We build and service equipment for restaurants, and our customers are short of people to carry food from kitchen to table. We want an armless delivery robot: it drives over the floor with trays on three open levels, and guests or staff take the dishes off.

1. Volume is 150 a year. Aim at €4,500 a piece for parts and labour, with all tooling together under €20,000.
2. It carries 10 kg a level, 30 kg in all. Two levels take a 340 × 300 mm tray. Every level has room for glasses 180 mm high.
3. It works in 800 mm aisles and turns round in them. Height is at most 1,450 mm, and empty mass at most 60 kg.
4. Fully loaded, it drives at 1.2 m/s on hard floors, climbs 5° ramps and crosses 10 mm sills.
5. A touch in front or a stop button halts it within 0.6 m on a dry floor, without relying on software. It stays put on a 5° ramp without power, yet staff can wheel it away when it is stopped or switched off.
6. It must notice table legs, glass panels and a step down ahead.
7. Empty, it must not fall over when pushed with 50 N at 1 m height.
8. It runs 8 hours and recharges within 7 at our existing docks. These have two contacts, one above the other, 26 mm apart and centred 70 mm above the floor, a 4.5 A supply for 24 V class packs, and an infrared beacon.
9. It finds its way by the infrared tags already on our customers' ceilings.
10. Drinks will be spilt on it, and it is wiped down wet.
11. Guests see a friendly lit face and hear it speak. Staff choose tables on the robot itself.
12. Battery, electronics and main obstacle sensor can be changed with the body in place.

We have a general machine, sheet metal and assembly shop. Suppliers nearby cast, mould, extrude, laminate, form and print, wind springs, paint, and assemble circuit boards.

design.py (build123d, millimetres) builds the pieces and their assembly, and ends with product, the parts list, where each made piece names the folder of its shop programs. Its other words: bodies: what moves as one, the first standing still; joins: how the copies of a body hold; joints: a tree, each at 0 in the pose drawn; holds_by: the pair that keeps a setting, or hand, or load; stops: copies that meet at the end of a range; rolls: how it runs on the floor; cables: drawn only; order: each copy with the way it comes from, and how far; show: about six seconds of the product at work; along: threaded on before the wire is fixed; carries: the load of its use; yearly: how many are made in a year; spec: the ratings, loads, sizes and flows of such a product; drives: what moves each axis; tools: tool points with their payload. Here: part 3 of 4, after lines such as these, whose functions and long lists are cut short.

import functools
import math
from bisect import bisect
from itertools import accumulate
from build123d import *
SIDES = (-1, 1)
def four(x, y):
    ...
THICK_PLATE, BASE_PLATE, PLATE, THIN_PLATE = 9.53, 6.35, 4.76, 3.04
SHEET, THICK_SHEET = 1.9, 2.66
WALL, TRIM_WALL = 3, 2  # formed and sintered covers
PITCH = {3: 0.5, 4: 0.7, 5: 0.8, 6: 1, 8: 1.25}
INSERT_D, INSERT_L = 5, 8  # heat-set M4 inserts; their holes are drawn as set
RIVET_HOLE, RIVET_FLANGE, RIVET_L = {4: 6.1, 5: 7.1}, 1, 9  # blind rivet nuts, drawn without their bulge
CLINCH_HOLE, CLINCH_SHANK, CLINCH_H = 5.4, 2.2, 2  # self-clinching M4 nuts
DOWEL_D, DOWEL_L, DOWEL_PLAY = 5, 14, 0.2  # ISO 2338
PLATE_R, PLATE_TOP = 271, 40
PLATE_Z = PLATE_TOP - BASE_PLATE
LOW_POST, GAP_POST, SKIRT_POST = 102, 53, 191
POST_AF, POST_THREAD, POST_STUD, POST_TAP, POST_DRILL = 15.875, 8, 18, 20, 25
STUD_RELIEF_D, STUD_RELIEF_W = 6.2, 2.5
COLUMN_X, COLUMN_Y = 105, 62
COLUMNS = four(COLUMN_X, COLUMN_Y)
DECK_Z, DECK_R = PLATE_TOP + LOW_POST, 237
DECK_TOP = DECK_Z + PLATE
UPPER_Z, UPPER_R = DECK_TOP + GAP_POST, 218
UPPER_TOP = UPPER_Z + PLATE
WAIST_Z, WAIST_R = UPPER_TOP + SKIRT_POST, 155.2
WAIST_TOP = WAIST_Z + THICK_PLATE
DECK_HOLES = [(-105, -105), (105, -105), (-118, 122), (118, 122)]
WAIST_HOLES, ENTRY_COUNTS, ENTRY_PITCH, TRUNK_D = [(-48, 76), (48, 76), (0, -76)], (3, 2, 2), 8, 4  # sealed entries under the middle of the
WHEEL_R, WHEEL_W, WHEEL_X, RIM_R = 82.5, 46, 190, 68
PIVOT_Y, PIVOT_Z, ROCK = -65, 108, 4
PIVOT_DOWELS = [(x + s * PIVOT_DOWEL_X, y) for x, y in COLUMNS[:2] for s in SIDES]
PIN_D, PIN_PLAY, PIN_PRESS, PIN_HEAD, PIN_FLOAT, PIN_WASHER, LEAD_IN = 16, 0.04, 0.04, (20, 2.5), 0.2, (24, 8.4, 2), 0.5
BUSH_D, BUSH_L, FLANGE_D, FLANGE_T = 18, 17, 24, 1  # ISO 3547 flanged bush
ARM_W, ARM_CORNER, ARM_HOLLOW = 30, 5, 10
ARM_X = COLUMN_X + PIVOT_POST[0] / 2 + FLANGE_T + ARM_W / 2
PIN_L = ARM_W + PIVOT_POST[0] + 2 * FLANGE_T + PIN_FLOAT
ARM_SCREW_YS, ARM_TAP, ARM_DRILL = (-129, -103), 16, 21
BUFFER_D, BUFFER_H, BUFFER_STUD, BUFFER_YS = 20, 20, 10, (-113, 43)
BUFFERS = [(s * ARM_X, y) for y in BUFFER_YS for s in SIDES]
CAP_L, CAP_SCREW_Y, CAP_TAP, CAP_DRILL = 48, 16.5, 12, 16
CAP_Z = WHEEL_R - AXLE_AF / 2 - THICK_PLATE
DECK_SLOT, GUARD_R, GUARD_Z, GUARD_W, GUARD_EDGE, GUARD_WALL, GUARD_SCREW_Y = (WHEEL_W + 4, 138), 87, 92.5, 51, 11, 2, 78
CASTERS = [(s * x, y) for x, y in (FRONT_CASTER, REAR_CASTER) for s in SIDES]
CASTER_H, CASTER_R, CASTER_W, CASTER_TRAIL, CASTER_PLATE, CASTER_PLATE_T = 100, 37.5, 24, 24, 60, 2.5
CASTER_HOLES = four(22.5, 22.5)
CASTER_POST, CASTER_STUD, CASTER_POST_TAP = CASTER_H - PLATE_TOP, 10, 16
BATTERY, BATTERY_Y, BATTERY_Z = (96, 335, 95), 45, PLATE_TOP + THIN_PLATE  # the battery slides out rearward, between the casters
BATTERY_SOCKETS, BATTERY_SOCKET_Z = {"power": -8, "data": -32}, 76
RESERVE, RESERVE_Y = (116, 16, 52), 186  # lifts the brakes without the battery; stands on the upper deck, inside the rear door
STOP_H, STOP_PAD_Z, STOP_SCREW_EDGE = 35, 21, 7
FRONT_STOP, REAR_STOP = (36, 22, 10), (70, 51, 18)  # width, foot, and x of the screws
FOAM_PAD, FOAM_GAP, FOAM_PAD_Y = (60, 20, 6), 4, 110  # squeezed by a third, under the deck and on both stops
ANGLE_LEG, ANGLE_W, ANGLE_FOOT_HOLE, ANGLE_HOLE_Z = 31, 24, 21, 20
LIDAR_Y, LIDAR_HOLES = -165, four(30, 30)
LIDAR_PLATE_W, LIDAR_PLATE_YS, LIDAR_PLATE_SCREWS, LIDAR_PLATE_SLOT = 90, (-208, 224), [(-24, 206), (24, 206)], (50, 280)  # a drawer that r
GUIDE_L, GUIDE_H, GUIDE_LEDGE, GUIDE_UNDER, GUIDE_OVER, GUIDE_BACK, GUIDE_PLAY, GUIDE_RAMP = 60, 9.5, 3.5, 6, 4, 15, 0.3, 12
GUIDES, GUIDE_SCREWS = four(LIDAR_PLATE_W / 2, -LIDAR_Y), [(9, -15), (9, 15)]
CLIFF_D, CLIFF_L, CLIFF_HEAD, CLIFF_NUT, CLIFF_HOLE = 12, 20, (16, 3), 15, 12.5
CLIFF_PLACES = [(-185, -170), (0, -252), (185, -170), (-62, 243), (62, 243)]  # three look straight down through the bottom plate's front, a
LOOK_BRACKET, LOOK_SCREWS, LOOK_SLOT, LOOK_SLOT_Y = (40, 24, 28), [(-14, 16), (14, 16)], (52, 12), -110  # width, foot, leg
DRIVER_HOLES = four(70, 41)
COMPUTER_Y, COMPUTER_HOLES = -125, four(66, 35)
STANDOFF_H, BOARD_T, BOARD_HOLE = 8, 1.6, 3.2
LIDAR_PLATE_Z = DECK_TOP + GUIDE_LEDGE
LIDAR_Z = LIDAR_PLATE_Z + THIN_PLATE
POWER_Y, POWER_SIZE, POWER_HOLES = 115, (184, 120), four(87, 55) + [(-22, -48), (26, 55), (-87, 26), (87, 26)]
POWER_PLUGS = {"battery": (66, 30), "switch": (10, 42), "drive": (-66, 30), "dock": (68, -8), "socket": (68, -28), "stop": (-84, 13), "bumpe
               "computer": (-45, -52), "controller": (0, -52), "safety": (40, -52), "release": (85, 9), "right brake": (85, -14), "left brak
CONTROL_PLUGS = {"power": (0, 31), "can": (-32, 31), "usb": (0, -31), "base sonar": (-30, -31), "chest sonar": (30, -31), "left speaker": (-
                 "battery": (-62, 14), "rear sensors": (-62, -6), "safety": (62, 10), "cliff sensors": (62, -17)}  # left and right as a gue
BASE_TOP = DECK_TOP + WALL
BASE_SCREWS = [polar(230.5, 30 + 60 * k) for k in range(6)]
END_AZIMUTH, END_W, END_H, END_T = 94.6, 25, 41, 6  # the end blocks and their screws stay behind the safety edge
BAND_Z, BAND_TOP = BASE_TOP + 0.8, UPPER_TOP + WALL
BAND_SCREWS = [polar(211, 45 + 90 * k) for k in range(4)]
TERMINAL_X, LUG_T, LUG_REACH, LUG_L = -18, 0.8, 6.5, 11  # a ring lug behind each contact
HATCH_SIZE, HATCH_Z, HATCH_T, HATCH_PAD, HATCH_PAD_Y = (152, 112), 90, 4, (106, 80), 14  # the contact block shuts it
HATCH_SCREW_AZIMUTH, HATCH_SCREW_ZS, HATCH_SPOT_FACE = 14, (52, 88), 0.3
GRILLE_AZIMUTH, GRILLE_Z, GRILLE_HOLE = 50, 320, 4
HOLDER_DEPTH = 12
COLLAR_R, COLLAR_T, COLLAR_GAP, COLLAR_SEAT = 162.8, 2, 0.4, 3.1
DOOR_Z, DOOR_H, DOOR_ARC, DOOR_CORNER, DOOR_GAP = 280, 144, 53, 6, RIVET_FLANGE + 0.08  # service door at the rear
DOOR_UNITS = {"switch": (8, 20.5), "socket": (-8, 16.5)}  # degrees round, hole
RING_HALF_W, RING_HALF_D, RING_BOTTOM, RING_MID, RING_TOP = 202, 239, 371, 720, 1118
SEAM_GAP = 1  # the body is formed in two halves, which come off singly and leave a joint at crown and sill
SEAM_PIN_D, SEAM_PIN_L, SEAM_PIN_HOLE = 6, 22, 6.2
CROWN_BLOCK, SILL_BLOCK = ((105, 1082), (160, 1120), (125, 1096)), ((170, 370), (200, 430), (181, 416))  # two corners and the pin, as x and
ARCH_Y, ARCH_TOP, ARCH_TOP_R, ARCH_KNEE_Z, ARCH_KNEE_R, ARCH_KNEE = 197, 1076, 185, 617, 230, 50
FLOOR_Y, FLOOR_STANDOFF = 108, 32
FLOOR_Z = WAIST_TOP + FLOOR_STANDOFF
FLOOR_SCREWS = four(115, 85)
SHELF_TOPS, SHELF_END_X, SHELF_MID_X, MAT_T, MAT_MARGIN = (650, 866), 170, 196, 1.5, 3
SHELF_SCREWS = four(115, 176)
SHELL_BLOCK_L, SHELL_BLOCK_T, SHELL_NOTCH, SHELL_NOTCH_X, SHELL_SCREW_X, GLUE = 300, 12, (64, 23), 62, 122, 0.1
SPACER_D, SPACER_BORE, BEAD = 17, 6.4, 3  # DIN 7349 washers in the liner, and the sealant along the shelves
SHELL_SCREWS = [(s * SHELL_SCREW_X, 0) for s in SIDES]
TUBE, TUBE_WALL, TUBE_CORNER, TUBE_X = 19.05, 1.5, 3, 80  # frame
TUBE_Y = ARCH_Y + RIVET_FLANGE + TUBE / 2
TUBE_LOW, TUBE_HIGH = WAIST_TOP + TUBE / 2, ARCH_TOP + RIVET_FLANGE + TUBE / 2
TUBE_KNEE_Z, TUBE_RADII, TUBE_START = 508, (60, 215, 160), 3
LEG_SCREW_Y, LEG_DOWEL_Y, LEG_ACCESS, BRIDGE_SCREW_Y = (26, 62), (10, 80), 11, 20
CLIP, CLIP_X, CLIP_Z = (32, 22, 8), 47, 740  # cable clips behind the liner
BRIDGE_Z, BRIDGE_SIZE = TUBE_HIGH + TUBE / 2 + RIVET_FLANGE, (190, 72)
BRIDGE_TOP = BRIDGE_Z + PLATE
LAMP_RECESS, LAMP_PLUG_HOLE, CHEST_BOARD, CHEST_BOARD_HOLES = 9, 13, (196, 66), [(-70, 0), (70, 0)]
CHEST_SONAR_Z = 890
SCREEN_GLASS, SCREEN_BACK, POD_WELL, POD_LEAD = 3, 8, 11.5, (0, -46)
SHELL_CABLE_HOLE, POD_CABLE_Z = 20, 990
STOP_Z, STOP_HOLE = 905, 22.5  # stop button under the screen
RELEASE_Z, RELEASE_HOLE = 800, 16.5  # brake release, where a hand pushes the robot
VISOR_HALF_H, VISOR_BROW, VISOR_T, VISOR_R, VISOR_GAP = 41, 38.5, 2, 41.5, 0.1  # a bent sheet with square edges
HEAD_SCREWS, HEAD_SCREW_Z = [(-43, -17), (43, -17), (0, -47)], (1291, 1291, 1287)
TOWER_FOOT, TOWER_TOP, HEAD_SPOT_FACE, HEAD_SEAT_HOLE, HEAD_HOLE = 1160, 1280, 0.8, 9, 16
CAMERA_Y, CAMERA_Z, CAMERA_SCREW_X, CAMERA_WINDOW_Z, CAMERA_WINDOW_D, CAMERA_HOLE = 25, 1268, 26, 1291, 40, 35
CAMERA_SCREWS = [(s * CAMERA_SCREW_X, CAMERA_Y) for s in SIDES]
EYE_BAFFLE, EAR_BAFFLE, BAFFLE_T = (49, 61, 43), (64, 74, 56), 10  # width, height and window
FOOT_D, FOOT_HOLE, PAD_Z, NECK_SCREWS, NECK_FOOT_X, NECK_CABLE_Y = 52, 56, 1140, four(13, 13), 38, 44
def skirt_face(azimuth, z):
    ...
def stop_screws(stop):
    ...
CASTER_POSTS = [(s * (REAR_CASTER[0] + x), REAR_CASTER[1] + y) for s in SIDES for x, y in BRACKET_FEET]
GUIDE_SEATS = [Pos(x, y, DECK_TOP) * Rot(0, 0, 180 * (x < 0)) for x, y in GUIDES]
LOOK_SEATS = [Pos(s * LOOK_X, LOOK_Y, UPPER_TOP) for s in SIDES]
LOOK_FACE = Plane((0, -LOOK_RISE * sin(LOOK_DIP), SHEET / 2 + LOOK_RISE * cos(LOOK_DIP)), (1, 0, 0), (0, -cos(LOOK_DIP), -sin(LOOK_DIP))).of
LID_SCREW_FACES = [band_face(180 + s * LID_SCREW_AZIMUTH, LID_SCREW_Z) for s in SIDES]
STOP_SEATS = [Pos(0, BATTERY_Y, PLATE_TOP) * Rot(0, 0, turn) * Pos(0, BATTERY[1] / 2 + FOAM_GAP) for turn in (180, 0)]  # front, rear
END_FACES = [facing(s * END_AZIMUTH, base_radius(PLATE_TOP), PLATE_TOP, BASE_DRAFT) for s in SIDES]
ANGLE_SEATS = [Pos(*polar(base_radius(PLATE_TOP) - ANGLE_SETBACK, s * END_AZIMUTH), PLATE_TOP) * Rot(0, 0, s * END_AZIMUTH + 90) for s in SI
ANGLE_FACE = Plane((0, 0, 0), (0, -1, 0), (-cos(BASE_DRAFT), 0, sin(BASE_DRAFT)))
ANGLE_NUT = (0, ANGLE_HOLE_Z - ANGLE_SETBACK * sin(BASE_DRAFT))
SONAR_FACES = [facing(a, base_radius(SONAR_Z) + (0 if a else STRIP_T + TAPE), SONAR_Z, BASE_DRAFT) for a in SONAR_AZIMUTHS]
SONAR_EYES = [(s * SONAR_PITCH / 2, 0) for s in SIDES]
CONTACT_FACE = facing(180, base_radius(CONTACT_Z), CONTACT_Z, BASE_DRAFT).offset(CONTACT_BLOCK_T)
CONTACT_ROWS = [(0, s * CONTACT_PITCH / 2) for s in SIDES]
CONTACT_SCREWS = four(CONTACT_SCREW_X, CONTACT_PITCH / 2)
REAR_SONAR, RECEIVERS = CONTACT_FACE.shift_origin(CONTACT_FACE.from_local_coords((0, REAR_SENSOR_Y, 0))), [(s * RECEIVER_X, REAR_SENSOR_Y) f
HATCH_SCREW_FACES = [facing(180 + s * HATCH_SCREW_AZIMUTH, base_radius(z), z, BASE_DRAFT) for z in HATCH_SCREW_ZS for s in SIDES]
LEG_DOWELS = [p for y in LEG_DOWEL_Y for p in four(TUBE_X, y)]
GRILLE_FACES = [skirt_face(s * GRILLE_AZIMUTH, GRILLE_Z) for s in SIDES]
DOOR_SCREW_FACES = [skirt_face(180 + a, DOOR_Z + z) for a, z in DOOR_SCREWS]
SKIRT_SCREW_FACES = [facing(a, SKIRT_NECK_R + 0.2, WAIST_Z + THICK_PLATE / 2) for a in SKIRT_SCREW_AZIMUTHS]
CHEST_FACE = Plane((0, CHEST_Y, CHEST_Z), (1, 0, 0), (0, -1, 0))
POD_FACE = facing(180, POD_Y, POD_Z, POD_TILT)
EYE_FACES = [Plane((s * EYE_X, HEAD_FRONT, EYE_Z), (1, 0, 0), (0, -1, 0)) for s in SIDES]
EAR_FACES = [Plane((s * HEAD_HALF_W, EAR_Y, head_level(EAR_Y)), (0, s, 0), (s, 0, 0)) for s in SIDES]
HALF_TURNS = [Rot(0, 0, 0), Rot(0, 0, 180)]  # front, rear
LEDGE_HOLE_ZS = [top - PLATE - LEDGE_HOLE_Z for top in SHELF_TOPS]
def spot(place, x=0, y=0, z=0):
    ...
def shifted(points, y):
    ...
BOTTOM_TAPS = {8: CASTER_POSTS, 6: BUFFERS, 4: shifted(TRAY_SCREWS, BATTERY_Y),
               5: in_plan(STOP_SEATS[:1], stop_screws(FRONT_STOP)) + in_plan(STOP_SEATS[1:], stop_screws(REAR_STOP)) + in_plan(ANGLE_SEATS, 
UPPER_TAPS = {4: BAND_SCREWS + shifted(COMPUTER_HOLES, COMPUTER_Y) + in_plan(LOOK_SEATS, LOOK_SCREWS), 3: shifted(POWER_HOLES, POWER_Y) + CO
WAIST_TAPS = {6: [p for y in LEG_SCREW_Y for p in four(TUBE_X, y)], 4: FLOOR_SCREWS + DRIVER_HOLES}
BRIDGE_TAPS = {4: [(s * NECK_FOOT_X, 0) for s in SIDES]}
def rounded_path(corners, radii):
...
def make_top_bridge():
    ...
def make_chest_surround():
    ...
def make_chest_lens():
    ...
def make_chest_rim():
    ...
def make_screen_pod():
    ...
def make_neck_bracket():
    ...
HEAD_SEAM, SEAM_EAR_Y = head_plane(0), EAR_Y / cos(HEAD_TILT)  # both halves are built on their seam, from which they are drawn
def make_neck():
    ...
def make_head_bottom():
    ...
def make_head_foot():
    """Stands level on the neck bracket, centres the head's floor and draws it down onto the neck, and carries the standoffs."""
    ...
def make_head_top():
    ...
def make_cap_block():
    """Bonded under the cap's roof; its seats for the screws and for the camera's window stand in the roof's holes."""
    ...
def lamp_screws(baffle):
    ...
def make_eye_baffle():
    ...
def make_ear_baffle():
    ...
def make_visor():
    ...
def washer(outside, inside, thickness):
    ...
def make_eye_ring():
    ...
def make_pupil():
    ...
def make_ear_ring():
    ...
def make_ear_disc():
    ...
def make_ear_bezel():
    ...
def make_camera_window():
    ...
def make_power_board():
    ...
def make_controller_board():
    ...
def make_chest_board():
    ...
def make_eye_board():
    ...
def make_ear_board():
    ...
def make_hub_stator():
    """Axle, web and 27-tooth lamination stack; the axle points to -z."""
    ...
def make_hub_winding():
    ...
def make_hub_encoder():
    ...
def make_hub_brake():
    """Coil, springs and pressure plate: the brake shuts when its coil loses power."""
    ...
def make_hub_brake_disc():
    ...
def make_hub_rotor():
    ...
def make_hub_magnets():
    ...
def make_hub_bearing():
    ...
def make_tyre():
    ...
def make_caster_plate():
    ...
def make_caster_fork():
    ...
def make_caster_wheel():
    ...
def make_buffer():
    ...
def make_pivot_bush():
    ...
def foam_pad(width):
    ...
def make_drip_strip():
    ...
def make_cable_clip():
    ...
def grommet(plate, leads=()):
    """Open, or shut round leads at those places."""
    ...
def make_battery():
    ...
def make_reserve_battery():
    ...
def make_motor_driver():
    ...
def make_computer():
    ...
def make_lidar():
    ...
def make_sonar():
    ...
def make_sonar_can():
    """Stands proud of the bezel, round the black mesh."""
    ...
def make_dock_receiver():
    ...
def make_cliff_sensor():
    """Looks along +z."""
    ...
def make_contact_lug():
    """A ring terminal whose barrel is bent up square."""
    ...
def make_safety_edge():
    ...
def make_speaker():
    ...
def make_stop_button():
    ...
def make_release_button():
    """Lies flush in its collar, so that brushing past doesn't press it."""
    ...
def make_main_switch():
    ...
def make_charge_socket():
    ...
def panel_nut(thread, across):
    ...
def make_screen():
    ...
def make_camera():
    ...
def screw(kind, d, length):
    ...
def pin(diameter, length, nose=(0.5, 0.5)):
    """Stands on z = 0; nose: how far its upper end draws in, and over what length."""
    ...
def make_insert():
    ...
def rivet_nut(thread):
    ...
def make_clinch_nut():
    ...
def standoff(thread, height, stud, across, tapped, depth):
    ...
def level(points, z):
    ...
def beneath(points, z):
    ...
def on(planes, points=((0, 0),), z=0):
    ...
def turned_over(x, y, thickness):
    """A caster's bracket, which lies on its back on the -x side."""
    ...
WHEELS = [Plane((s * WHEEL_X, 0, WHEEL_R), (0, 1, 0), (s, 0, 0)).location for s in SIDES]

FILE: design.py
SONARS = on([*SONAR_FACES, shell_face(CHEST_SONAR_Z).offset(0.1), REAR_SONAR])

LUGS = [at * Rot(0, 180, 0) for at in on([CONTACT_FACE], [(TERMINAL_X, y) for _, y in CONTACT_ROWS])]
LEDGES = [turn * Pos(0, WALL - ARCH_Y, top - PLATE) for turn in HALF_TURNS for top in SHELF_TOPS]
WALL_FACES = [turn * Pos(0, -ARCH_Y, z) * Rot(-90, 0, 0) * Rot(0, 0, 180 * (z > RING_MID)) for turn in HALF_TURNS for z in LEDGE_HOLE_ZS]
TUBE_SCREWS = [(s * TUBE_X, 0) for s in SIDES]
ENTRY_LEADS = [[((k - (count - 1) / 2) * ENTRY_PITCH, 0) for k in range(count)] for count in ENTRY_COUNTS]
SEAM_SEATS = [turn * seat for turn in HALF_TURNS for seat in (Plane.XZ.offset(SEAM_GAP / 2).location, Rot(0, 0, 180) * Plane.XZ.offset(-SEAM_GAP / 2 - SHELL_BLOCK_T).location)]
BOARD_Z = UPPER_TOP + STANDOFF_H
DOOR_UNIT = {name: skirt_face(180 + a, DOOR_Z).offset(DOOR_GAP + SHEET).location for name, (a, hole) in DOOR_UNITS.items()}
STOP_FACE, RELEASE_FACE = (HALF_TURNS[1] * shell_face(z).offset(0.1).location for z in (STOP_Z, RELEASE_Z))
STOP_PADS = [seat * Pos(0, 0, STOP_PAD_Z) * Rot(-90, 0, 0) for seat in STOP_SEATS]
PIN_HEADS = [Plane((s * (ARM_X + ARM_W / 2), PIVOT_Y, PIVOT_Z), (0, 1, 0), (s, 0, 0)).location for s in SIDES]
PIN_ENDS = [at * Pos(0, 0, -PIN_L) * Rot(180, 0, 0) for at in PIN_HEADS]
CLIFFS, LOOKS = beneath(CLIFF_PLACES, PLATE_Z), [seat * LOOK_FACE.location for seat in LOOK_SEATS]
VISOR_OUT, LAMP_BACK = VISOR_GAP + VISOR_T, VISOR_GAP - BAFFLE_T - BOARD_T

AT = {
    "Bottom plate": [Pos(0, 0, PLATE_Z)],
    "Lidar deck": [Pos(0, 0, DECK_Z)],
    "Upper deck": [Pos(0, 0, UPPER_Z)],
    "Waist plate": [Pos(0, 0, WAIST_Z)],
    "Low post": level(COLUMNS[2:], PLATE_TOP),
    "Gap post": level(COLUMNS, DECK_TOP),
    "Skirt post": level(COLUMNS, UPPER_TOP),
    "Column foot screw": beneath(COLUMNS, PLATE_Z),
    "Column top screw": level(COLUMNS, WAIST_TOP),
    "Pivot post": [Pos(s * COLUMN_X, PIVOT_Y, PLATE_TOP) for s in SIDES],
    "Pivot dowel": level(PIVOT_DOWELS, PLATE_Z),
    "Pivot bush": on(PIN_HEADS, z=-ARM_W - FLANGE_T) + on(PIN_ENDS, z=-PIN_FLOAT - FLANGE_T),
    "Pivot pin": PIN_HEADS,
    "Pivot washer": PIN_ENDS,
    "Pivot screw": on(PIN_ENDS, z=PIN_WASHER[2]),
    "Buffer": level(BUFFERS, PLATE_TOP),
    "Rocker arm": [Pos(s * ARM_X, PIVOT_Y, PIVOT_Z) for s in SIDES],
    "Rocker bracket": [turned_over(x, y, BASE_PLATE) for x, y in CASTERS[:2]],
    "Rocker screw": level([(s * ARM_X, y) for y in ARM_SCREW_YS for s in SIDES], CASTER_H + BASE_PLATE),
    "Axle cap": [Pos(s * ARM_X, 0, CAP_Z) for s in SIDES],
    "Axle screw": beneath(four(ARM_X, CAP_SCREW_Y), CAP_Z),
    **dict.fromkeys(("Hub stator", "Hub winding", "Hub encoder", "Hub brake", "Hub brake disc", "Hub rotor", "Hub magnets", "Tyre"), WHEELS),
    "Hub bearing": [wheel * Pos(0, 0, s * 15) for s in SIDES for wheel in WHEELS],
    "Wheel guard": [Pos(s * WHEEL_X, 0, DECK_TOP) for s in SIDES],
    "Guard screw": level(four(WHEEL_X, GUARD_SCREW_Y), DECK_TOP + WALL),
    "Caster post": level(CASTER_POSTS, PLATE_TOP),
    "Caster bracket": [turned_over(x, y, PLATE) for x, y in CASTERS[2:]],
    "Bracket screw": level(CASTER_POSTS, CASTER_H + PLATE),
    "Caster plate": level(CASTERS, CASTER_H),
    "Caster fork": level(CASTERS, CASTER_H),
    "Caster wheel": [Pos(x, y + CASTER_TRAIL, CASTER_R) * Rot(0, 90, 0) for x, y in CASTERS],
    "Caster screw": [at * Rot(180, 0, 0) for at in on(level(CASTERS, CASTER_H), CASTER_HOLES, -CASTER_PLATE_T)],
    "Battery": [Pos(0, BATTERY_Y, BATTERY_Z)],
    "Battery pad": [Pos(0, BATTERY_Y + s * FOAM_PAD_Y, DECK_Z) for s in SIDES] + STOP_PADS[1:],
    "Front pad": STOP_PADS[:1],
    "Battery tray": [Pos(0, BATTERY_Y, PLATE_TOP)],
    "Tray screw": level(BOTTOM_TAPS[4], BATTERY_Z - 0.1),
    "Front stop": STOP_SEATS[:1],
    "Battery stop": STOP_SEATS[1:],
    "Stop screw": on(STOP_SEATS[:1], stop_screws(FRONT_STOP), THICK_SHEET) + on(STOP_SEATS[1:], stop_screws(REAR_STOP), THICK_SHEET),
    "Angle": ANGLE_SEATS,
    "Angle nut": [seat * ANGLE_FACE.location * Pos(*ANGLE_NUT, -THICK_SHEET) * Rot(180, 0, 0) for seat in ANGLE_SEATS],
    "Angle screw": on(ANGLE_SEATS, [(ANGLE_FOOT_HOLE, 0)], THICK_SHEET),
    "Deck grommet": level(DECK_HOLES, DECK_TOP) + level(DECK_HOLES, UPPER_TOP),
    "Triple grommet": level(WAIST_HOLES[:1], WAIST_TOP),
    "Waist grommet": level(WAIST_HOLES[1:], WAIST_TOP),
    "Lidar": [Pos(0, LIDAR_Y, LIDAR_Z)],
    "Lidar plate": [Pos(0, 0, LIDAR_PLATE_Z)],
    "Lidar screw": beneath(shifted(LIDAR_HOLES, LIDAR_Y), LIDAR_PLATE_Z + 0.09),
    "Lidar plate screw": level(LIDAR_PLATE_SCREWS, LIDAR_Z + WALL),
    "Lidar guide": GUIDE_SEATS,
    "Guide screw": on(GUIDE_SEATS, GUIDE_SCREWS, GUIDE_H),
    "Band rivet nut": on(LID_SCREW_FACES),
    "Lidar hatch screw": on(LID_SCREW_FACES, z=WALL - HATCH_SPOT_FACE),
    "Cliff sensor": CLIFFS + LOOKS,
    "Sensor nut": on(CLIFFS, z=-BASE_PLATE) + on(LOOKS, z=-SHEET),
    "Sensor bracket": LOOK_SEATS,
    "Sensor bracket screw": on(LOOK_SEATS, LOOK_SCREWS, SHEET),
    "Motor driver": beneath([(0, 0)], WAIST_Z),  # the waist plate is its heat sink
    "Driver screw": beneath(DRIVER_HOLES, WAIST_Z - 3),
    "Computer": [Pos(0, COMPUTER_Y, UPPER_TOP)],
    "Computer screw": level(shifted(COMPUTER_HOLES, COMPUTER_Y), UPPER_TOP + 2),
    "Board standoff": level(UPPER_TAPS[3], UPPER_TOP),
    "Power board": [Pos(0, POWER_Y, BOARD_Z)],
    "Controller board": [Pos(0, 0, BOARD_Z)],
    "Board screw": level(UPPER_TAPS[3], BOARD_Z + BOARD_T),
    "Reserve battery": [Pos(0, RESERVE_Y, UPPER_TOP)],
    **dict.fromkeys(("Base shell", "Lidar band", "Lidar hatch", "Front strip", "Safety edge", "Contact block", "Skirt", "Waist band", "Front shell", "Liner", "Chest surround", "Neck", "Head foot", "Cap block", "Visor"), [Pos()]),
    **dict.fromkeys(("Head bottom", "Head top"), on([HEAD_SEAM])),
    "Base screw": level(BASE_SCREWS, BASE_TOP),
    "Band screw": level(BAND_SCREWS, BAND_TOP),
    "Bumper end": [Rot(0, 0, s * END_AZIMUTH) for s in SIDES],
    "Bumper screw": on(END_FACES, [(0, ANGLE_HOLE_Z)], END_T),
    "Sonar": SONARS,
    "Sonar can": on(SONARS, SONAR_EYES, 1),
    "Charging contact": on([CONTACT_FACE], CONTACT_ROWS),
    "Contact insert": on([CONTACT_FACE], CONTACT_SCREWS),
    "Contact screw": on([CONTACT_FACE], CONTACT_SCREWS, PLATE - 0.1),
    "Contact lug": LUGS,
    "Lug screw": on(LUGS, z=LUG_T),
    "Dock receiver": on([CONTACT_FACE], RECEIVERS),
    "Hatch rivet nut": on(HATCH_SCREW_FACES),
    "Hatch screw": on(HATCH_SCREW_FACES, z=HATCH_T - HATCH_SPOT_FACE),
    "Speaker holder": [Rot(0, 0, s * GRILLE_AZIMUTH) for s in SIDES],
    "Speaker": on(GRILLE_FACES, z=-HOLDER_DEPTH),
    "Skirt screw": on(SKIRT_SCREW_FACES, z=COLLAR_SEAT),
    **dict.fromkeys(("Service door", "Drip strip"), HALF_TURNS[1:]),
    "Door rivet nut": on(DOOR_SCREW_FACES),
    "Door screw": on(DOOR_SCREW_FACES, z=DOOR_GAP + SHEET),
    "Stop button": [STOP_FACE],
    "Stop button nut": on([STOP_FACE], z=-WALL - 0.35),  # panel nuts bear with their corners on the hollow side
    "Release button": [RELEASE_FACE],
    "Release nut": on([RELEASE_FACE], z=-WALL - 0.2),
    "Main switch": [DOOR_UNIT["switch"]],
    "Switch nut": on([DOOR_UNIT["switch"]], z=-SHEET - 0.36),
    "Charge socket": [DOOR_UNIT["socket"]],
    "Socket nut": on([DOOR_UNIT["socket"]], z=-SHEET - 0.24),
    "Upright": [turn * Pos(s * TUBE_X, 0, 0) for turn in HALF_TURNS[::-1] for s in SIDES],
    "Leg screw": level(WAIST_TAPS[6], WAIST_TOP + TUBE_WALL),
    "Leg dowel": level(LEG_DOWELS, WAIST_Z),
    "Wall rivet nut": on(WALL_FACES, TUBE_SCREWS, -RIVET_FLANGE),
    "Top rivet nut": level(four(TUBE_X, BRIDGE_SCREW_Y), BRIDGE_Z - RIVET_FLANGE),
    "Top bridge": [Pos(0, 0, BRIDGE_Z)],
    "Bridge screw": level(four(TUBE_X, BRIDGE_SCREW_Y), BRIDGE_TOP),
    "Floor standoff": level(FLOOR_SCREWS, WAIST_TOP),
    "Tray floor": [Pos(0, 0, FLOOR_Z)],
    "Floor screw": level(FLOOR_SCREWS, FLOOR_Z + THIN_PLATE - 0.09),
    **dict.fromkeys(("Floor joint", "Opening seal"), HALF_TURNS),
    "Sill seal": [turn * Pos(0, 0, FLOOR_Z) for turn in HALF_TURNS],
    "Cable clip": [turn * Pos(s * CLIP_X, -ARCH_Y, CLIP_Z) * Rot(90, 0, 0) for turn in HALF_TURNS for s in SIDES],
    **dict.fromkeys(("Shelf bracket", "Shelf joint"), LEDGES),
    "Wall spacer": on(WALL_FACES, TUBE_SCREWS),
    "Wall screw": on(WALL_FACES, TUBE_SCREWS, WALL + SHEET),
    "Shell block": [turn * Pos(0, -ARCH_Y, z - SHELL_BLOCK_T / 2) for turn in HALF_TURNS for z in LEDGE_HOLE_ZS],
    **dict.fromkeys(("Crown block", "Sill block"), SEAM_SEATS),
    "Seam pin": [Pos(s * x, -SEAM_PIN_L / 2, z) * Rot(-90, 0, 0) for _, _, (x, z) in (CROWN_BLOCK, SILL_BLOCK) for s in (1, -1)],
    "Shell insert": on(WALL_FACES, SHELL_SCREWS),
    "Shell screw": on(WALL_FACES, SHELL_SCREWS, WALL + SHEET),
    "Shelf": [Pos(0, 0, top - PLATE) for top in SHELF_TOPS],
    "Shelf screw": [at for top in SHELF_TOPS for at in beneath(SHELF_SCREWS, top - PLATE - SHEET)],
    "Shelf mat": [Pos(0, 0, top) for top in SHELF_TOPS],
    "Rear shell": HALF_TURNS[1:],
    "Screen pod": on([POD_FACE]),
    "Screen": on([POD_FACE], z=-SCREEN_GLASS),
    **dict.fromkeys(("Chest lens", "Chest rim"), on([CHEST_FACE])),
    "Chest board": on([CHEST_FACE], z=-LAMP_RECESS),
    "Chest board screw": on([CHEST_FACE], CHEST_BOARD_HOLES, BOARD_T - LAMP_RECESS),
    "Neck bracket": [Pos(0, 0, BRIDGE_TOP)],
    "Neck nut": beneath(NECK_SCREWS, PAD_Z - THICK_SHEET),
    "Neck bracket screw": level(BRIDGE_TAPS[4], BRIDGE_TOP + THICK_SHEET),
    "Neck screw": level(NECK_SCREWS, PAD_Z + WALL),
    "Eye baffle": on(EYE_FACES, z=LAMP_BACK + BOARD_T),
    "Ear baffle": on(EAR_FACES, z=LAMP_BACK + BOARD_T),
    "Eye board": on(EYE_FACES, z=LAMP_BACK),
    "Ear board": on(EAR_FACES, z=LAMP_BACK),
    "Lamp screw": [at * Rot(180, 0, 0) for at in on(EYE_FACES, lamp_screws(EYE_BAFFLE), LAMP_BACK) + on(EAR_FACES, lamp_screws(EAR_BAFFLE), LAMP_BACK)],
    **dict.fromkeys(("Eye ring", "Pupil"), on(EYE_FACES, z=VISOR_GAP)),
    **dict.fromkeys(("Ear ring", "Ear disc", "Ear bezel"), on(EAR_FACES, z=VISOR_OUT)),
    "Head insert": level(HEAD_SCREWS, TOWER_FOOT),
    "Head standoff": level(HEAD_SCREWS, TOWER_FOOT),
    "Head screw": [Pos(x, y, z - HEAD_SPOT_FACE) for (x, y), z in zip(HEAD_SCREWS, HEAD_SCREW_Z)],
    "Camera": [Pos(0, CAMERA_Y, CAMERA_Z)],
    "Camera screw": beneath(CAMERA_SCREWS, CAMERA_Z - BOARD_T),
    "Camera window": [Pos(0, CAMERA_Y, CAMERA_WINDOW_Z)],
}

# Screws by their use: head, thread, length. Those in metal threads have a nylon locking patch; the axle screws take 6 N m.
SCREWS = {
    "Column foot screw": ("button", 8, 20), "Column top screw": ("button", 8, 25), "Pivot screw": ("button", 8, 16), "Rocker screw": ("button", 8, 20),
    "Guide screw": ("button", 4, 14), "Lidar hatch screw": ("button", 4, 10), "Sensor bracket screw": ("button", 4, 6),
    "Axle screw": ("cap", 6, 20), "Guard screw": ("button", 4, 8), "Bracket screw": ("button", 8, 16), "Caster screw": ("button", 6, 10), "Tray screw": ("sunk", 4, 8), "Stop screw": ("button", 5, 10),
    "Angle screw": ("button", 5, 10), "Lidar screw": ("sunk", 3, 8), "Lidar plate screw": ("button", 4, 6), "Driver screw": ("button", 4, 10), "Computer screw": ("button", 4, 6), "Board screw": ("button", 3, 6),
    "Base screw": ("button", 4, 8), "Band screw": ("button", 4, 8), "Bumper screw": ("button", 4, 14), "Contact screw": ("sunk", 4, 12), "Lug screw": ("button", 4, 5), "Hatch screw": ("button", 4, 10),
    "Skirt screw": ("button", 3, 14), "Door screw": ("button", 4, 10), "Leg screw": ("cap", 6, 10), "Bridge screw": ("button", 5, 16), "Floor screw": ("sunk", 3, 10), "Wall screw": ("flanged", 5, 16),
    "Shell screw": ("flanged", 4, 12), "Shelf screw": ("button", 4, 6), "Chest board screw": ("tapping", 2.9, 9.5), "Neck bracket screw": ("button", 4, 8), "Neck screw": ("button", 4, 8),
    "Lamp screw": ("tapping", 2.9, 9.5), "Head screw": ("button", 4, 16), "Camera screw": ("tapping", 2.9, 9.5),
}


def copies(name, shape):
    return [at * shape for at in AT[name]]


if __name__ == "__main__":
    assembly = Compound(children=[
        *copies("Bottom plate", make_bottom_plate()),  # Bottom plate
        *copies("Lidar deck", make_lidar_deck()),  # Lidar deck
        *copies("Upper deck", make_upper_deck()),  # Upper deck
        *copies("Waist plate", make_waist_plate()),  # Waist plate
        *copies("Low post", make_low_post()),  # Low post
        *copies("Gap post", make_gap_post()),  # Gap post
        *copies("Skirt post", make_skirt_post()),  # Skirt post
        *copies("Column foot screw", screw(*SCREWS["Column foot screw"])),  # Column foot screw
        *copies("Column top screw", screw(*SCREWS["Column top screw"])),  # Column top screw
        *copies("Pivot post", make_pivot_post()),  # Pivot post
        *copies("Pivot dowel", pin(DOWEL_D, DOWEL_L)),  # Pivot dowel
        *copies("Pivot bush", make_pivot_bush()),  # Pivot bush
        *copies("Pivot pin", make_pivot_pin()),  # Pivot pin
        *copies("Pivot washer", washer(*PIN_WASHER)),  # Pivot washer
        *copies("Pivot screw", screw(*SCREWS["Pivot screw"])),  # Pivot screw
        *copies("Buffer", make_buffer()),  # Buffer
        *copies("Rocker arm", make_rocker_arm()),  # Rocker arm
        *copies("Rocker bracket", make_rocker_bracket()),  # Rocker bracket
        *copies("Rocker screw", screw(*SCREWS["Rocker screw"])),  # Rocker screw
        *copies("Axle cap", make_axle_cap()),  # Axle cap
        *copies("Axle screw", screw(*SCREWS["Axle screw"])),  # Axle screw
        *copies("Hub stator", make_hub_stator()),  # Hub stator
        *copies("Hub winding", make_hub_winding()),  # Hub winding
        *copies("Hub encoder", make_hub_encoder()),  # Hub encoder
        *copies("Hub brake", make_hub_brake()),  # Hub brake
        *copies("Hub brake disc", make_hub_brake_disc()),  # Hub brake disc
        *copies("Hub rotor", make_hub_rotor()),  # Hub rotor
        *copies("Hub magnets", make_hub_magnets()),  # Hub magnets
        *copies("Tyre", make_tyre()),  # Tyre
        *copies("Hub bearing", make_hub_bearing()),  # Hub bearing
        *copies("Wheel guard", make_wheel_guard()),  # Wheel guard
        *copies("Guard screw", screw(*SCREWS["Guard screw"])),  # Guard screw
        *copies("Caster bracket", make_caster_bracket()),  # Caster bracket
        *copies("Caster post", standoff(8, CASTER_POST, CASTER_STUD, 13, 8, CASTER_POST_TAP)),  # Caster post
        *copies("Bracket screw", screw(*SCREWS["Bracket screw"])),  # Bracket screw
        *copies("Caster plate", make_caster_plate()),  # Caster plate
        *copies("Caster fork", make_caster_fork()),  # Caster fork
        *copies("Caster wheel", make_caster_wheel()),  # Caster wheel
        *copies("Caster screw", screw(*SCREWS["Caster screw"])),  # Caster screw
        *copies("Battery", make_battery()),  # Battery
        *copies("Battery pad", foam_pad(FOAM_PAD[0])),  # Battery pad
        *copies("Front pad", foam_pad(FRONT_STOP[0])),  # Front pad
        *copies("Battery tray", make_battery_tray()),  # Battery tray
        *copies("Tray screw", screw(*SCREWS["Tray screw"])),  # Tray screw
        *copies("Front stop", make_front_stop()),  # Front stop
        *copies("Battery stop", make_battery_stop()),  # Battery stop
        *copies("Stop screw", screw(*SCREWS["Stop screw"])),  # Stop screw
        *copies("Angle", make_angle()),  # Angle
        *copies("Angle nut", make_clinch_nut()),  # Angle nut
        *copies("Angle screw", screw(*SCREWS["Angle screw"])),  # Angle screw
        *copies("Deck grommet", grommet(PLATE)),  # Deck grommet
        *copies("Triple grommet", grommet(THICK_PLATE, ENTRY_LEADS[0])),  # Triple grommet
        *copies("Waist grommet", grommet(THICK_PLATE, ENTRY_LEADS[1])),  # Waist grommet
        *copies("Lidar", make_lidar()),  # Lidar
        *copies("Lidar plate", make_lidar_plate()),  # Lidar plate
        *copies("Lidar screw", screw(*SCREWS["Lidar screw"])),  # Lidar screw
        *copies("Lidar plate screw", screw(*SCREWS["Lidar plate screw"])),  # Lidar plate screw
        *copies("Lidar guide", make_lidar_guide()),  # Lidar guide
        *copies("Guide screw", screw(*SCREWS["Guide screw"])),  # Guide screw
        *copies("Lidar hatch", make_lidar_hatch()),  # Lidar hatch
        *copies("Band rivet nut", rivet_nut(4)),  # Band rivet nut
        *copies("Lidar hatch screw", screw(*SCREWS["Lidar hatch screw"])),  # Lidar hatch screw
        *copies("Cliff sensor", make_cliff_sensor()),  # Cliff sensor
        *copies("Sensor nut", panel_nut(CLIFF_D, CLIFF_NUT)),  # Sensor nut
        *copies("Sensor bracket", make_sensor_bracket()),  # Sensor bracket
        *copies("Sensor bracket screw", screw(*SCREWS["Sensor bracket screw"])),  # Sensor bracket screw
        *copies("Motor driver", make_motor_driver()),  # Motor driver
        *copies("Driver screw", screw(*SCREWS["Driver screw"])),  # Driver screw
        *copies("Computer", make_computer()),  # Computer
        *copies("Computer screw", screw(*SCREWS["Computer screw"])),  # Computer screw
        *copies("Board standoff", standoff(3, STANDOFF_H, 6, 5.5, 3, 6.5)),  # Board standoff
        *copies("Power board", make_power_board()),  # Power board
        *copies("Controller board", make_controller_board()),  # Controller board
        *copies("Board screw", screw(*SCREWS["Board screw"])),  # Board screw
        *copies("Reserve battery", make_reserve_battery()),  # Reserve battery
        *copies("Base shell", make_base_shell()),  # Base shell
        *copies("Lidar band", make_lidar_band()),  # Lidar band
        *copies("Front strip", make_front_strip()),  # Front strip
        *copies("Safety edge", make_safety_edge()),  # Safety edge
        *copies("Contact block", make_contact_block()),  # Contact block
        *copies("Skirt", make_skirt()),  # Skirt
        *copies("Waist band", make_waist_band()),  # Waist band
        *copies("Front shell", make_front_shell()),  # Front shell
        *copies("Liner", make_liner()),  # Liner
        *copies("Chest surround", make_chest_surround()),  # Chest surround
        *copies("Neck", make_neck()),  # Neck
        *copies("Head bottom", make_head_bottom()),  # Head bottom
        *copies("Head top", make_head_top()),  # Head top
        *copies("Head foot", make_head_foot()),  # Head foot
        *copies("Cap block", make_cap_block()),  # Cap block
        *copies("Visor", make_visor()),  # Visor
        *copies("Base screw", screw(*SCREWS["Base screw"])),  # Base screw
        *copies("Band screw", screw(*SCREWS["Band screw"])),  # Band screw
        *copies("Bumper end", make_bumper_end()),  # Bumper end
        *copies("Bumper screw", screw(*SCREWS["Bumper screw"])),  # Bumper screw
        *copies("Sonar", make_sonar()),  # Sonar
        *copies("Sonar can", make_sonar_can()),  # Sonar can
        *copies("Charging contact", make_charging_contact()),  # Charging contact
        *copies("Contact insert", make_insert()),  # Contact insert
        *copies("Contact screw", screw(*SCREWS["Contact screw"])),  # Contact screw
        *copies("Contact lug", make_contact_lug()),  # Contact lug
        *copies("Lug screw", screw(*SCREWS["Lug screw"])),  # Lug screw
        *copies("Dock receiver", make_dock_receiver()),  # Dock receiver
        *copies("Hatch rivet nut", rivet_nut(4)),  # Hatch rivet nut
        *copies("Hatch screw", screw(*SCREWS["Hatch screw"])),  # Hatch screw
        *copies("Speaker holder", make_speaker_holder()),  # Speaker holder
        *copies("Speaker", make_speaker()),  # Speaker
        *copies("Skirt screw", screw(*SCREWS["Skirt screw"])),  # Skirt screw
        *copies("Service door", make_service_door()),  # Service door
        *copies("Drip strip", make_drip_strip()),  # Drip strip
        *copies("Door rivet nut", rivet_nut(4)),  # Door rivet nut
        *copies("Door screw", screw(*SCREWS["Door screw"])),  # Door screw
        *copies("Stop button", make_stop_button()),  # Stop button
        *copies("Stop button nut", panel_nut(22, 26)),  # Stop button nut
        *copies("Release button", make_release_button()),  # Release button
        *copies("Release nut", panel_nut(16, 19)),  # Release nut
        *copies("Main switch", make_main_switch()),  # Main switch
        *copies("Switch nut", panel_nut(20, 24)),  # Switch nut
        *copies("Charge socket", make_charge_socket()),  # Charge socket
        *copies("Socket nut", panel_nut(16, 19)),  # Socket nut
        *copies("Upright", make_upright()),  # Upright

        *copies("Leg screw", screw(*SCREWS["Leg screw"])),  # Leg screw
        *copies("Leg dowel", pin(DOWEL_D, DOWEL_L)),  # Leg dowel
        *copies("Wall rivet nut", rivet_nut(5)),  # Wall rivet nut
        *copies("Top rivet nut", rivet_nut(5)),  # Top rivet nut
        *copies("Top bridge", make_top_bridge()),  # Top bridge
        *copies("Bridge screw", screw(*SCREWS["Bridge screw"])),  # Bridge screw
        *copies("Floor standoff", standoff(4, FLOOR_STANDOFF, 8, 8, 3, 9)),  # Floor standoff
        *copies("Tray floor", make_tray_floor()),  # Tray floor
        *copies("Floor screw", screw(*SCREWS["Floor screw"])),  # Floor screw
        *copies("Floor joint", make_floor_joint()),  # Floor joint
        *copies("Sill seal", make_sill_seal()),  # Sill seal
        *copies("Opening seal", make_opening_seal()),  # Opening seal
        *copies("Cable clip", make_cable_clip()),  # Cable clip
        *copies("Shelf bracket", make_shelf_bracket()),  # Shelf bracket
        *copies("Wall spacer", washer(SPACER_D, SPACER_BORE, WALL)),  # Wall spacer
        *copies("Wall screw", screw(*SCREWS["Wall screw"])),  # Wall screw
        *copies("Shell block", make_shell_block()),  # Shell block
        *copies("Crown block", make_crown_block()),  # Crown block
        *copies("Sill block", make_sill_block()),  # Sill block
        *copies("Seam pin", pin(SEAM_PIN_D, SEAM_PIN_L, (2, 5))),  # Seam pin
        *copies("Shell insert", make_insert()),  # Shell insert
        *copies("Shell screw", screw(*SCREWS["Shell screw"])),  # Shell screw
        *copies("Shelf", make_shelf()),  # Shelf
        *copies("Shelf screw", screw(*SCREWS["Shelf screw"])),  # Shelf screw
        *copies("Shelf mat", make_shelf_mat()),  # Shelf mat
        *copies("Shelf joint", make_shelf_joint()),  # Shelf joint
        *copies("Rear shell", make_rear_shell()),  # Rear shell
        *copies("Screen pod", make_screen_pod()),  # Screen pod
        *copies("Screen", make_screen()),  # Screen
        *copies("Chest lens", make_chest_lens()),  # Chest lens
        *copies("Chest rim", make_chest_rim()),  # Chest rim
        *copies("Chest board", make_chest_board()),  # Chest board
        *copies("Chest board screw", screw(*SCREWS["Chest board screw"])),  # Chest board screw
        *copies("Neck bracket", make_neck_bracket()),  # Neck bracket
        *copies("Neck nut", make_clinch_nut()),  # Neck nut
        *copies("Neck bracket screw", screw(*SCREWS["Neck bracket screw"])),  # Neck bracket screw
        *copies("Neck screw", screw(*SCREWS["Neck screw"])),  # Neck screw
        *copies("Eye baffle", make_eye_baffle()),  # Eye baffle
        *copies("Ear baffle", make_ear_baffle()),  # Ear baffle
        *copies("Eye board", make_eye_board()),  # Eye board
        *copies("Ear board", make_ear_board()),  # Ear board
        *copies("Lamp screw", screw(*SCREWS["Lamp screw"])),  # Lamp screw
        *copies("Eye ring", make_eye_ring()),  # Eye ring
        *copies("Pupil", make_pupil()),  # Pupil
        *copies("Ear ring", make_ear_ring()),  # Ear ring
        *copies("Ear disc", make_ear_disc()),  # Ear disc
        *copies("Ear bezel", make_ear_bezel()),  # Ear bezel
        *copies("Head insert", make_insert()),  # Head insert
        *copies("Head standoff", standoff(4, TOWER_TOP - TOWER_FOOT, 7, 7, 4, 14)),  # Head standoff
        *copies("Head screw", screw(*SCREWS["Head screw"])),  # Head screw
        *copies("Camera", make_camera()),  # Camera
        *copies("Camera screw", screw(*SCREWS["Camera screw"])),  # Camera screw
        *copies("Camera window", make_camera_window()),  # Camera window
    ])


# ---------------------------------------------------------------- the product

def each(name, *numbers):
    return [f"{name}-{n}" for n in numbers or range(1, len(AT[name]) + 1)]


def made(name, material, finish, **more):
    return {name: {"folder": name.lower().replace(" ", "_"), "material": material, "finish": finish, **more}}


def bought(names, what, material, finish, grams, **more):
    return {name: {"bought": what, "material": material, "finish": finish, "grams": grams, **more} for name in ([names] if isinstance(names, str) else names)}


def thread(male, d, start, end, pitch=None):
    return {"male": male, "d": d, "pitch": pitch or PITCH[d], "from": list(start), "to": list(end)}


def bought_screw(kind, d, length, finish):
    if kind != "flanged":
        return {"bought": f"{STANDARD[kind]}{d}x{length}", "finish": finish}
    return {"bought": f"flanged button head screw M{d} x {length}, ISO 7380-2", "material": "steel", "finish": finish, "grams": d - 2, "threads": [thread(True, d, (0, 0, 0), (0, 0, -length))]}


def post_threads(length, stud):
    foot = thread(True, POST_THREAD, (0, 0, -STUD_RELIEF_W), (0, 0, -POST_STUD)) if stud else thread(False, POST_THREAD, (0, 0, 0), (0, 0, POST_TAP))
    return [thread(False, POST_THREAD, (0, 0, length), (0, 0, length - POST_TAP)), foot]


def lead(d, corners, finish="black rubber", first="chassis"):
    """A cable with all its cores, along straight runs with round bends; a fourth number at a corner is that bend's radius."""
    path = [e for e in rounded_path([tuple(c)[:3] for c in corners], [c[3] if len(tuple(c)) > 3 else 3.3 * d for c in corners[1:-1]])]
    stops = [(e, t) for e in path for t in ((0, 0.5) if e.geom_type == GeomType.CIRCLE and e.length > 60 else (0,))] + [(path[-1], 1)]
    through = [["chassis", [round(v, 2) for v in e @ t], [round(v, 3) for v in e % t]] for e, t in stops]
    through[0][0] = first
    return {"d": d, "finish": finish, "through": through}


def power_plug(name, height):
    x, y = POWER_PLUGS[name]
    return [(x, y + POWER_Y, height), (x, y + POWER_Y, BOARD_Z + BOARD_T)]


def control_plug(name, height):
    return [(*CONTROL_PLUGS[name], height), (*CONTROL_PLUGS[name], BOARD_Z + BOARD_T)]


def behind(place, depth, run, x=0, y=0):
    """Where a lead leaves the back of a unit, and its first corner."""
    return [spot(place, x, y, -depth), spot(place, x, y, -depth - run)]


def down_wall(x, side, entry, hole, low):
    """Down between shell and liner, through a drip loop under the liner's foot, and through one hole of a sealed entry."""
    a, b = (middle + off for middle, off in zip(WAIST_HOLES[entry], ENTRY_LEADS[entry][hole]))
    return [(x, side * (TUBE_Y + 2), TUBE_KNEE_Z + 7, 120), (a, side * 122, WAIST_TOP + 3), (a, b, WAIST_TOP + 44), (a, b, low)]


def past_casters(side, x, y, z):
    """From behind the battery, over a rear caster's bracket, to a place under a deck's grommet."""
    return [(side * 95, 216, z), (side * 136, 176, z), (x, y, z)]


def charging_lead(k, x, y, pole):
    """It lies to and fro behind the hatch, so that the hatch can be laid aside."""
    start, z, plug = spot(LUGS[k], LUG_REACH, 0, LUG_L), 129 + 4 * k, (POWER_PLUGS["dock"][0] + pole, POWER_PLUGS["dock"][1] + POWER_Y)
    slack = [spot(LUGS[k], LUG_REACH, 0, 30), (-35, 252, start.Z - 1), (-35, 231, start.Z - 1), (41, 231 + 4 * k, start.Z - 1), (41, 229 + 2 * k, z)]
    return [start, *slack, *past_casters(1, x, y, z), (x, y, 246 + 6 * k), (*plug, 246 + 6 * k), (*plug, BOARD_Z + BOARD_T)]


def battery_socket(name, y=BATTERY_Y + BATTERY[1] / 2 + 7):
    return BATTERY_SOCKETS[name], y, BATTERY_Z + BATTERY_SOCKET_Z


def down_neck(x, wall_x):
    return [(x, NECK_CABLE_Y, TUBE_HIGH + 1), (wall_x, TUBE_Y + 2, TUBE_HIGH + 1, 150)]


WHITE, BLACK, DARK_BLUE = "#e9e5ea paint", "#0c0c0e paint", "#182436 paint"
AL_SHEET, AL_BAR, STEEL = "aluminium 5052-H32", "aluminium 6061-T6", "mild steel S235"
HUB = "hub servo motor 6.5 inch 24 V 150 W, direct drive, with 4096 count encoder, spring-applied brake 5 N m (24 V 0.45 A, holds off at 40 % of that) and solid tyre"
CASTER = "swivel castor 75 mm, 100 high, offset 24, polyurethane wheel, ball race, 60 kg"
SONAR = "twin ultrasonic range sensor 5 V 0.1 W, RS485, flush mounting"
STANDARD = {"button": "ISO7380 M", "cap": "ISO4762 M", "sunk": "ISO10642 M", "tapping": "TAPPING "}
HANDS = ("right", "left")  # the robot's own: its right wheel is at -x
CORNERS = ("front right", "front left", "rear right", "rear left")
HUB_FIXED, HUB_TURNING = ("Hub stator", "Hub winding", "Hub encoder", "Hub brake"), ("Hub rotor", "Hub magnets", "Hub brake disc", "Tyre")
ROCKER = ("Rocker arm", "Pivot pin", "Pivot washer", "Pivot screw", "Rocker bracket", "Rocker screw", "Axle cap", "Axle screw")
CARRIERS = (*(f"{hand} rocker" for hand in HANDS), "chassis", "chassis")  # of the four casters
PORT_Z = UPPER_TOP + 20
SCREEN_LEAD = HALF_TURNS[1] * shell_face(POD_CABLE_Z).location
LAMPS = [AT["Ear board"][0], *AT["Eye board"], AT["Ear board"][1]]

PIECES = {
    **made("Bottom plate", STEEL, "black paint"), **made("Lidar deck", AL_SHEET, "black paint"), **made("Upper deck", AL_SHEET, "aluminium"), **made("Waist plate", AL_SHEET, "aluminium"),
    **made("Low post", AL_BAR, "aluminium", threads=post_threads(LOW_POST, False)),
    **made("Gap post", AL_BAR, "black anodised aluminium", threads=post_threads(GAP_POST, True)),
    **made("Skirt post", AL_BAR, "aluminium", threads=post_threads(SKIRT_POST, True)),
    **made("Pivot post", AL_BAR, "aluminium"), **made("Pivot pin", "stainless steel 303", "stainless steel"), **made("Rocker arm", AL_BAR, "aluminium"), **made("Rocker bracket", STEEL, "zinc steel"), **made("Axle cap", STEEL, "zinc steel"),
    **made("Wheel guard", "PA12", "black plastic"), **made("Caster bracket", STEEL, "zinc steel"), **made("Battery tray", AL_SHEET, "aluminium"), **made("Front stop", STEEL, "zinc steel"), **made("Battery stop", STEEL, "zinc steel"),
    **made("Lidar plate", AL_SHEET, "black anodised aluminium"), **made("Lidar guide", "PA12", "black plastic"), **made("Lidar hatch", "PA12", BLACK), **made("Sensor bracket", STEEL, "zinc steel"), **made("Angle", STEEL, "zinc steel"),
    **made("Base shell", "ABS", "#41699c paint"), **made("Lidar band", "ABS", BLACK), **made("Front strip", "stainless steel 304", "#a9a9ad stainless steel"),
    **made("Bumper end", "PA12", BLACK), **made("Contact block", "PA12", BLACK), **made("Charging contact", "brass C260", "nickel"),
    **made("Skirt", "ABS", WHITE), **made("Speaker holder", "PA12", "black plastic"), **made("Service door", AL_SHEET, WHITE),
    **made("Waist band", "PA12", "#9b979d paint"), **made("Upright", STEEL, "black paint"), **made("Top bridge", AL_SHEET, "aluminium"),
    **made("Front shell", "ABS", WHITE), **made("Rear shell", "ABS", WHITE), **made("Shell block", "ABS", "white plastic"), **made("Crown block", "ABS", "white plastic"), **made("Sill block", "ABS", "white plastic"),
    **made("Liner", "ABS", DARK_BLUE), **made("Tray floor", AL_SHEET, DARK_BLUE), **made("Shelf", AL_SHEET, "#d6d6da paint"), **made("Shelf mat", "silicone", "#1d1b1c rubber"),
    **made("Shelf bracket", STEEL, DARK_BLUE), **made("Chest surround", "PA12", "#6488ac paint"), **made("Chest lens", "acrylic", "#1c9fe2 plastic"),
    **made("Chest rim", "acrylic", "#0c0c0e plastic"), **made("Screen pod", "PA12", WHITE), **made("Neck bracket", STEEL, "zinc steel"), **made("Neck", "aluminium 6063-T6", WHITE),
    **made("Head bottom", "ABS", WHITE), **made("Head top", "ABS", WHITE), **made("Head foot", "PA12", "white plastic"), **made("Cap block", "PA12", "white plastic"),
    **made("Eye baffle", "ABS", "white plastic"), **made("Ear baffle", "ABS", "white plastic"), **made("Visor", "acrylic", "#0a0a0c plastic"),
    **made("Eye ring", "acrylic", "#dcfdff plastic"), **made("Pupil", "acrylic", "#0a0a0c plastic"), **made("Ear ring", "acrylic", "#27d9ea plastic"),
    **made("Ear disc", "acrylic", "#0a0a0c plastic"), **made("Ear bezel", "acrylic", "#0a0a0c plastic"), **made("Camera window", "acrylic", "clear"),
    **made("Power board", "FR4", "green"), **made("Controller board", "FR4", "green"), **made("Chest board", "FR4", "white"), **made("Eye board", "FR4", "white"), **made("Ear board", "FR4", "white"),
    **bought("Hub stator", HUB, "steel", "steel", 1050), **bought("Hub winding", HUB, "copper", "copper", 420), **bought("Hub encoder", HUB, "FR4", "green plastic", 20),
    **bought("Hub rotor", HUB, "aluminium", "black paint", 720), **bought("Hub magnets", HUB, "steel", "nickel", 250), **bought("Hub bearing", HUB, "steel", "steel", 40),
    **bought("Hub brake", HUB, "steel", "steel", 260), **bought("Hub brake disc", HUB, "steel", "blackened steel", 30), **bought("Tyre", HUB, "rubber", "black rubber", 360),
    **bought("Caster plate", CASTER, "steel", "zinc steel", 115), **bought("Caster fork", CASTER, "steel", "zinc steel", 165), **bought("Caster wheel", CASTER, "polyurethane", "#3a3a3e rubber", 120),
    **bought("Caster post", "hexagon standoff M8 x 60, male and female", "steel", "zinc steel", 66, threads=[thread(True, 8, (0, 0, 0), (0, 0, -CASTER_STUD)), thread(False, 8, (0, 0, CASTER_POST), (0, 0, CASTER_POST - CASTER_POST_TAP))]),
    **bought("Buffer", "rubber stop buffer 20 x 20 with stud M6 x 10", "rubber", "black rubber", 13, threads=[thread(True, 6, (0, 0, 0), (0, 0, -BUFFER_STUD))]),
    **bought("Pivot bush", "wrapped flanged bush ISO 3547 16 x 18 x 17, steel with PTFE on bronze", "steel", "bronze", 8), **bought("Pivot washer", "large washer ISO 7093 8.4 x 24 x 2", "steel", "zinc steel", 6),
    **bought("Deck grommet", "cable grommet for a 32 mm hole in 5 mm plate", "rubber EPDM", "black rubber", 3), **bought("Waist grommet", "split cable entry grommet for a 32 mm hole in 10 mm plate, two leads of 4 mm", "rubber EPDM", "black rubber", 12),
    **bought("Triple grommet", "split cable entry grommet for a 32 mm hole in 10 mm plate, three leads of 4 mm", "rubber EPDM", "black rubber", 12),
    **bought("Battery pad", "self-adhesive foam pad 60 x 20 x 6", "foam", "black rubber", 1), **bought("Front pad", "self-adhesive foam pad 36 x 20 x 6", "foam", "black rubber", 1),
    **bought("Drip strip", "self-adhesive foam tape 9 x 1.6", "foam", "black rubber", 1),
    **bought("Opening seal", "self-adhesive closed-cell foam tape 12 x 2.2", "foam", "#182436 rubber", 7), **bought("Sill seal", "self-adhesive closed-cell foam tape 12 x 2.2", "foam", "#182436 rubber", 1),
    **bought("Shelf joint", "polyurethane sealant for food areas, bead", "polyurethane", "#182436 rubber", 3),
    **bought("Wall spacer", "heavy washer DIN 7349 6.4 x 17 x 3", "steel", "zinc steel", 5), **bought("Seam pin", "bullet-nose locating pin 6 x 22", "steel", "zinc steel", 5),
    **bought("Floor joint", "self-adhesive silicone wedge seal 4 x 3", "silicone", "#182436 rubber", 3), **bought("Cable clip", "self-adhesive cable clip 32 x 22", "PA6", "white plastic", 2),
    **bought("Battery", "LiFePO4 battery pack 25.6 V 25 Ah with protection board (BMS, 30 A), thermistor and charge counter, RS485", "ABS", "#1f62c4 plastic", 5800),
    **bought("Reserve battery", "LiFePO4 battery pack 25.6 V 0.6 Ah with protection board, self-adhesive foot", "ABS", "#1f62c4 plastic", 170),
    **bought("Motor driver", "two-channel hub motor servo driver 24 V, 2 x 15 A, CAN, with stop input", "aluminium", "black anodised aluminium", 430),
    **bought("Computer", "fanless navigation computer 12 V 15 W with Wi-Fi", "aluminium", "#45484d anodised aluminium", 650),
    **bought("Lidar", "360 degree lidar scanner 5 V 2 W, 30 m, USB", "PC", "black plastic", 190, threads=[thread(False, 3, (x, y, 0), (x, y, 7)) for x, y in LIDAR_HOLES]),
    **bought("Sonar", SONAR, "ABS", "#111114 plastic", 14), **bought("Sonar can", SONAR, "aluminium", "aluminium", 1),
    **bought("Dock receiver", "infrared docking beacon receiver 5 V 0.1 W, RS485, for a 12 mm hole", "PC", "#111114 plastic", 4),
    **bought("Cliff sensor", "infrared time-of-flight distance sensor 5 V 0.15 W, 20 to 2000 mm, 2 degree beam, 100 Hz, RS485, M12 barrel", "PC", "#111114 plastic", 8, threads=[thread(True, CLIFF_D, (0, 0, 0), (0, 0, -CLIFF_L), 1)]),
    **bought("Sensor nut", "panel nut M12 x 1", "PA6", "black plastic", 1, threads=[thread(False, CLIFF_D, (0, 0, 0), (0, 0, -4), 1)]),
    **bought("Contact lug", "crimp ring terminal M4 for 1.5 mm2, bent 90 degrees", "copper", "tin", 1),
    **bought("Safety edge", "self-adhesive safety switch edge 9 x 13, four wires (both strips are loops, a touch joins them), 24 V", "rubber EPDM", "#1b1c20 rubber", 130),
    **bought("Speaker", "loudspeaker 78 mm 4 ohm 5 W", "steel", "black paint", 140),
    **bought("Stop button", "emergency stop button 22 mm, twist release, two normally closed contacts with positive opening, 24 V 3 A", "PA6", "red plastic", 45, threads=[thread(True, 22, (0, 0, 0), (0, 0, -16), 1)]),
    **bought("Stop button nut", "panel nut M22 x 1", "PA6", "black plastic", 2, threads=[thread(False, 22, (0, 0, 0), (0, 0, -4), 1)]),
    **bought("Release button", "flush push button 16 mm, momentary, two normally open contacts, 30 V 3 A", "PA6", "#e8c21a plastic", 12, threads=[thread(True, 16, (0, 0, 0), (0, 0, -14), 1)]),
    **bought("Main switch", "round rocker switch 20 mm, 30 V 25 A", "PA6", "black plastic", 8, threads=[thread(True, 20, (0, 0, 0), (0, 0, -12), 1)]),
    **bought("Switch nut", "panel nut M20 x 1", "PA6", "black plastic", 2, threads=[thread(False, 20, (0, 0, 0), (0, 0, -4), 1)]),
    **bought("Charge socket", "GX16 charging socket, 3 poles, 30 V 7 A", "zinc", "nickel", 12, threads=[thread(True, 16, (0, 0, 0), (0, 0, -9), 1)]),
    **bought(("Socket nut", "Release nut"), "panel nut M16 x 1", "brass", "nickel", 3, threads=[thread(False, 16, (0, 0, 0), (0, 0, -4), 1)]),
    **bought("Screen", "touch screen 10.1 inch 5 V 4 W, USB-C", "glass", "#101216 plastic", 420),
    **bought("Camera", "infrared camera module 5 V 2.5 W with M12 lens and a ring of eight 850 nm LEDs, USB", "FR4", "black plastic", 25),
    **bought("Board standoff", "hexagon standoff M3 x 8, male and female", "brass", "brass", 2, threads=[thread(True, 3, (0, 0, 0), (0, 0, -6)), thread(False, 3, (0, 0, STANDOFF_H), (0, 0, 1.5))]),
    **bought("Floor standoff", "hexagon standoff 32 long, M4 male and M3 female", "brass", "nickel", 14, threads=[thread(True, 4, (0, 0, 0), (0, 0, -8)), thread(False, 3, (0, 0, FLOOR_STANDOFF), (0, 0, FLOOR_STANDOFF - 9))]),
    **bought("Head standoff", "hexagon standoff M4 x 120, male and female", "aluminium", "aluminium", 16, threads=[thread(True, 4, (0, 0, 0), (0, 0, -7)), thread(False, 4, (0, 0, TOWER_TOP - TOWER_FOOT), (0, 0, TOWER_TOP - TOWER_FOOT - 14))]),
    **bought(("Wall rivet nut", "Top rivet nut"), "blind rivet nut M5, flat head", "steel", "zinc steel", 2, threads=[thread(False, 5, (0, 0, RIVET_FLANGE), (0, 0, -RIVET_L))]),
    **bought(("Door rivet nut", "Hatch rivet nut", "Band rivet nut"), "blind rivet nut M4, flat head", "aluminium", "aluminium", 1, threads=[thread(False, 4, (0, 0, RIVET_FLANGE), (0, 0, -RIVET_L))]),
    **bought(("Angle nut", "Neck nut"), "self-clinching nut M4 for sheet from 2.3", "steel", "zinc steel", 1, threads=[thread(False, 4, (0, 0, CLINCH_H), (0, 0, -CLINCH_SHANK))]),
    **{name: {"bought": f"INSERT M4x{INSERT_L}"} for name in ("Contact insert", "Shell insert", "Head insert")},
    **{name: {"bought": f"ISO2338 {DOWEL_D}x{DOWEL_L}"} for name in ("Leg dowel", "Pivot dowel")},
    **{name: bought_screw(*size, "zinc steel" if name == "Bumper screw" else "blackened steel") for name, size in SCREWS.items()},
}
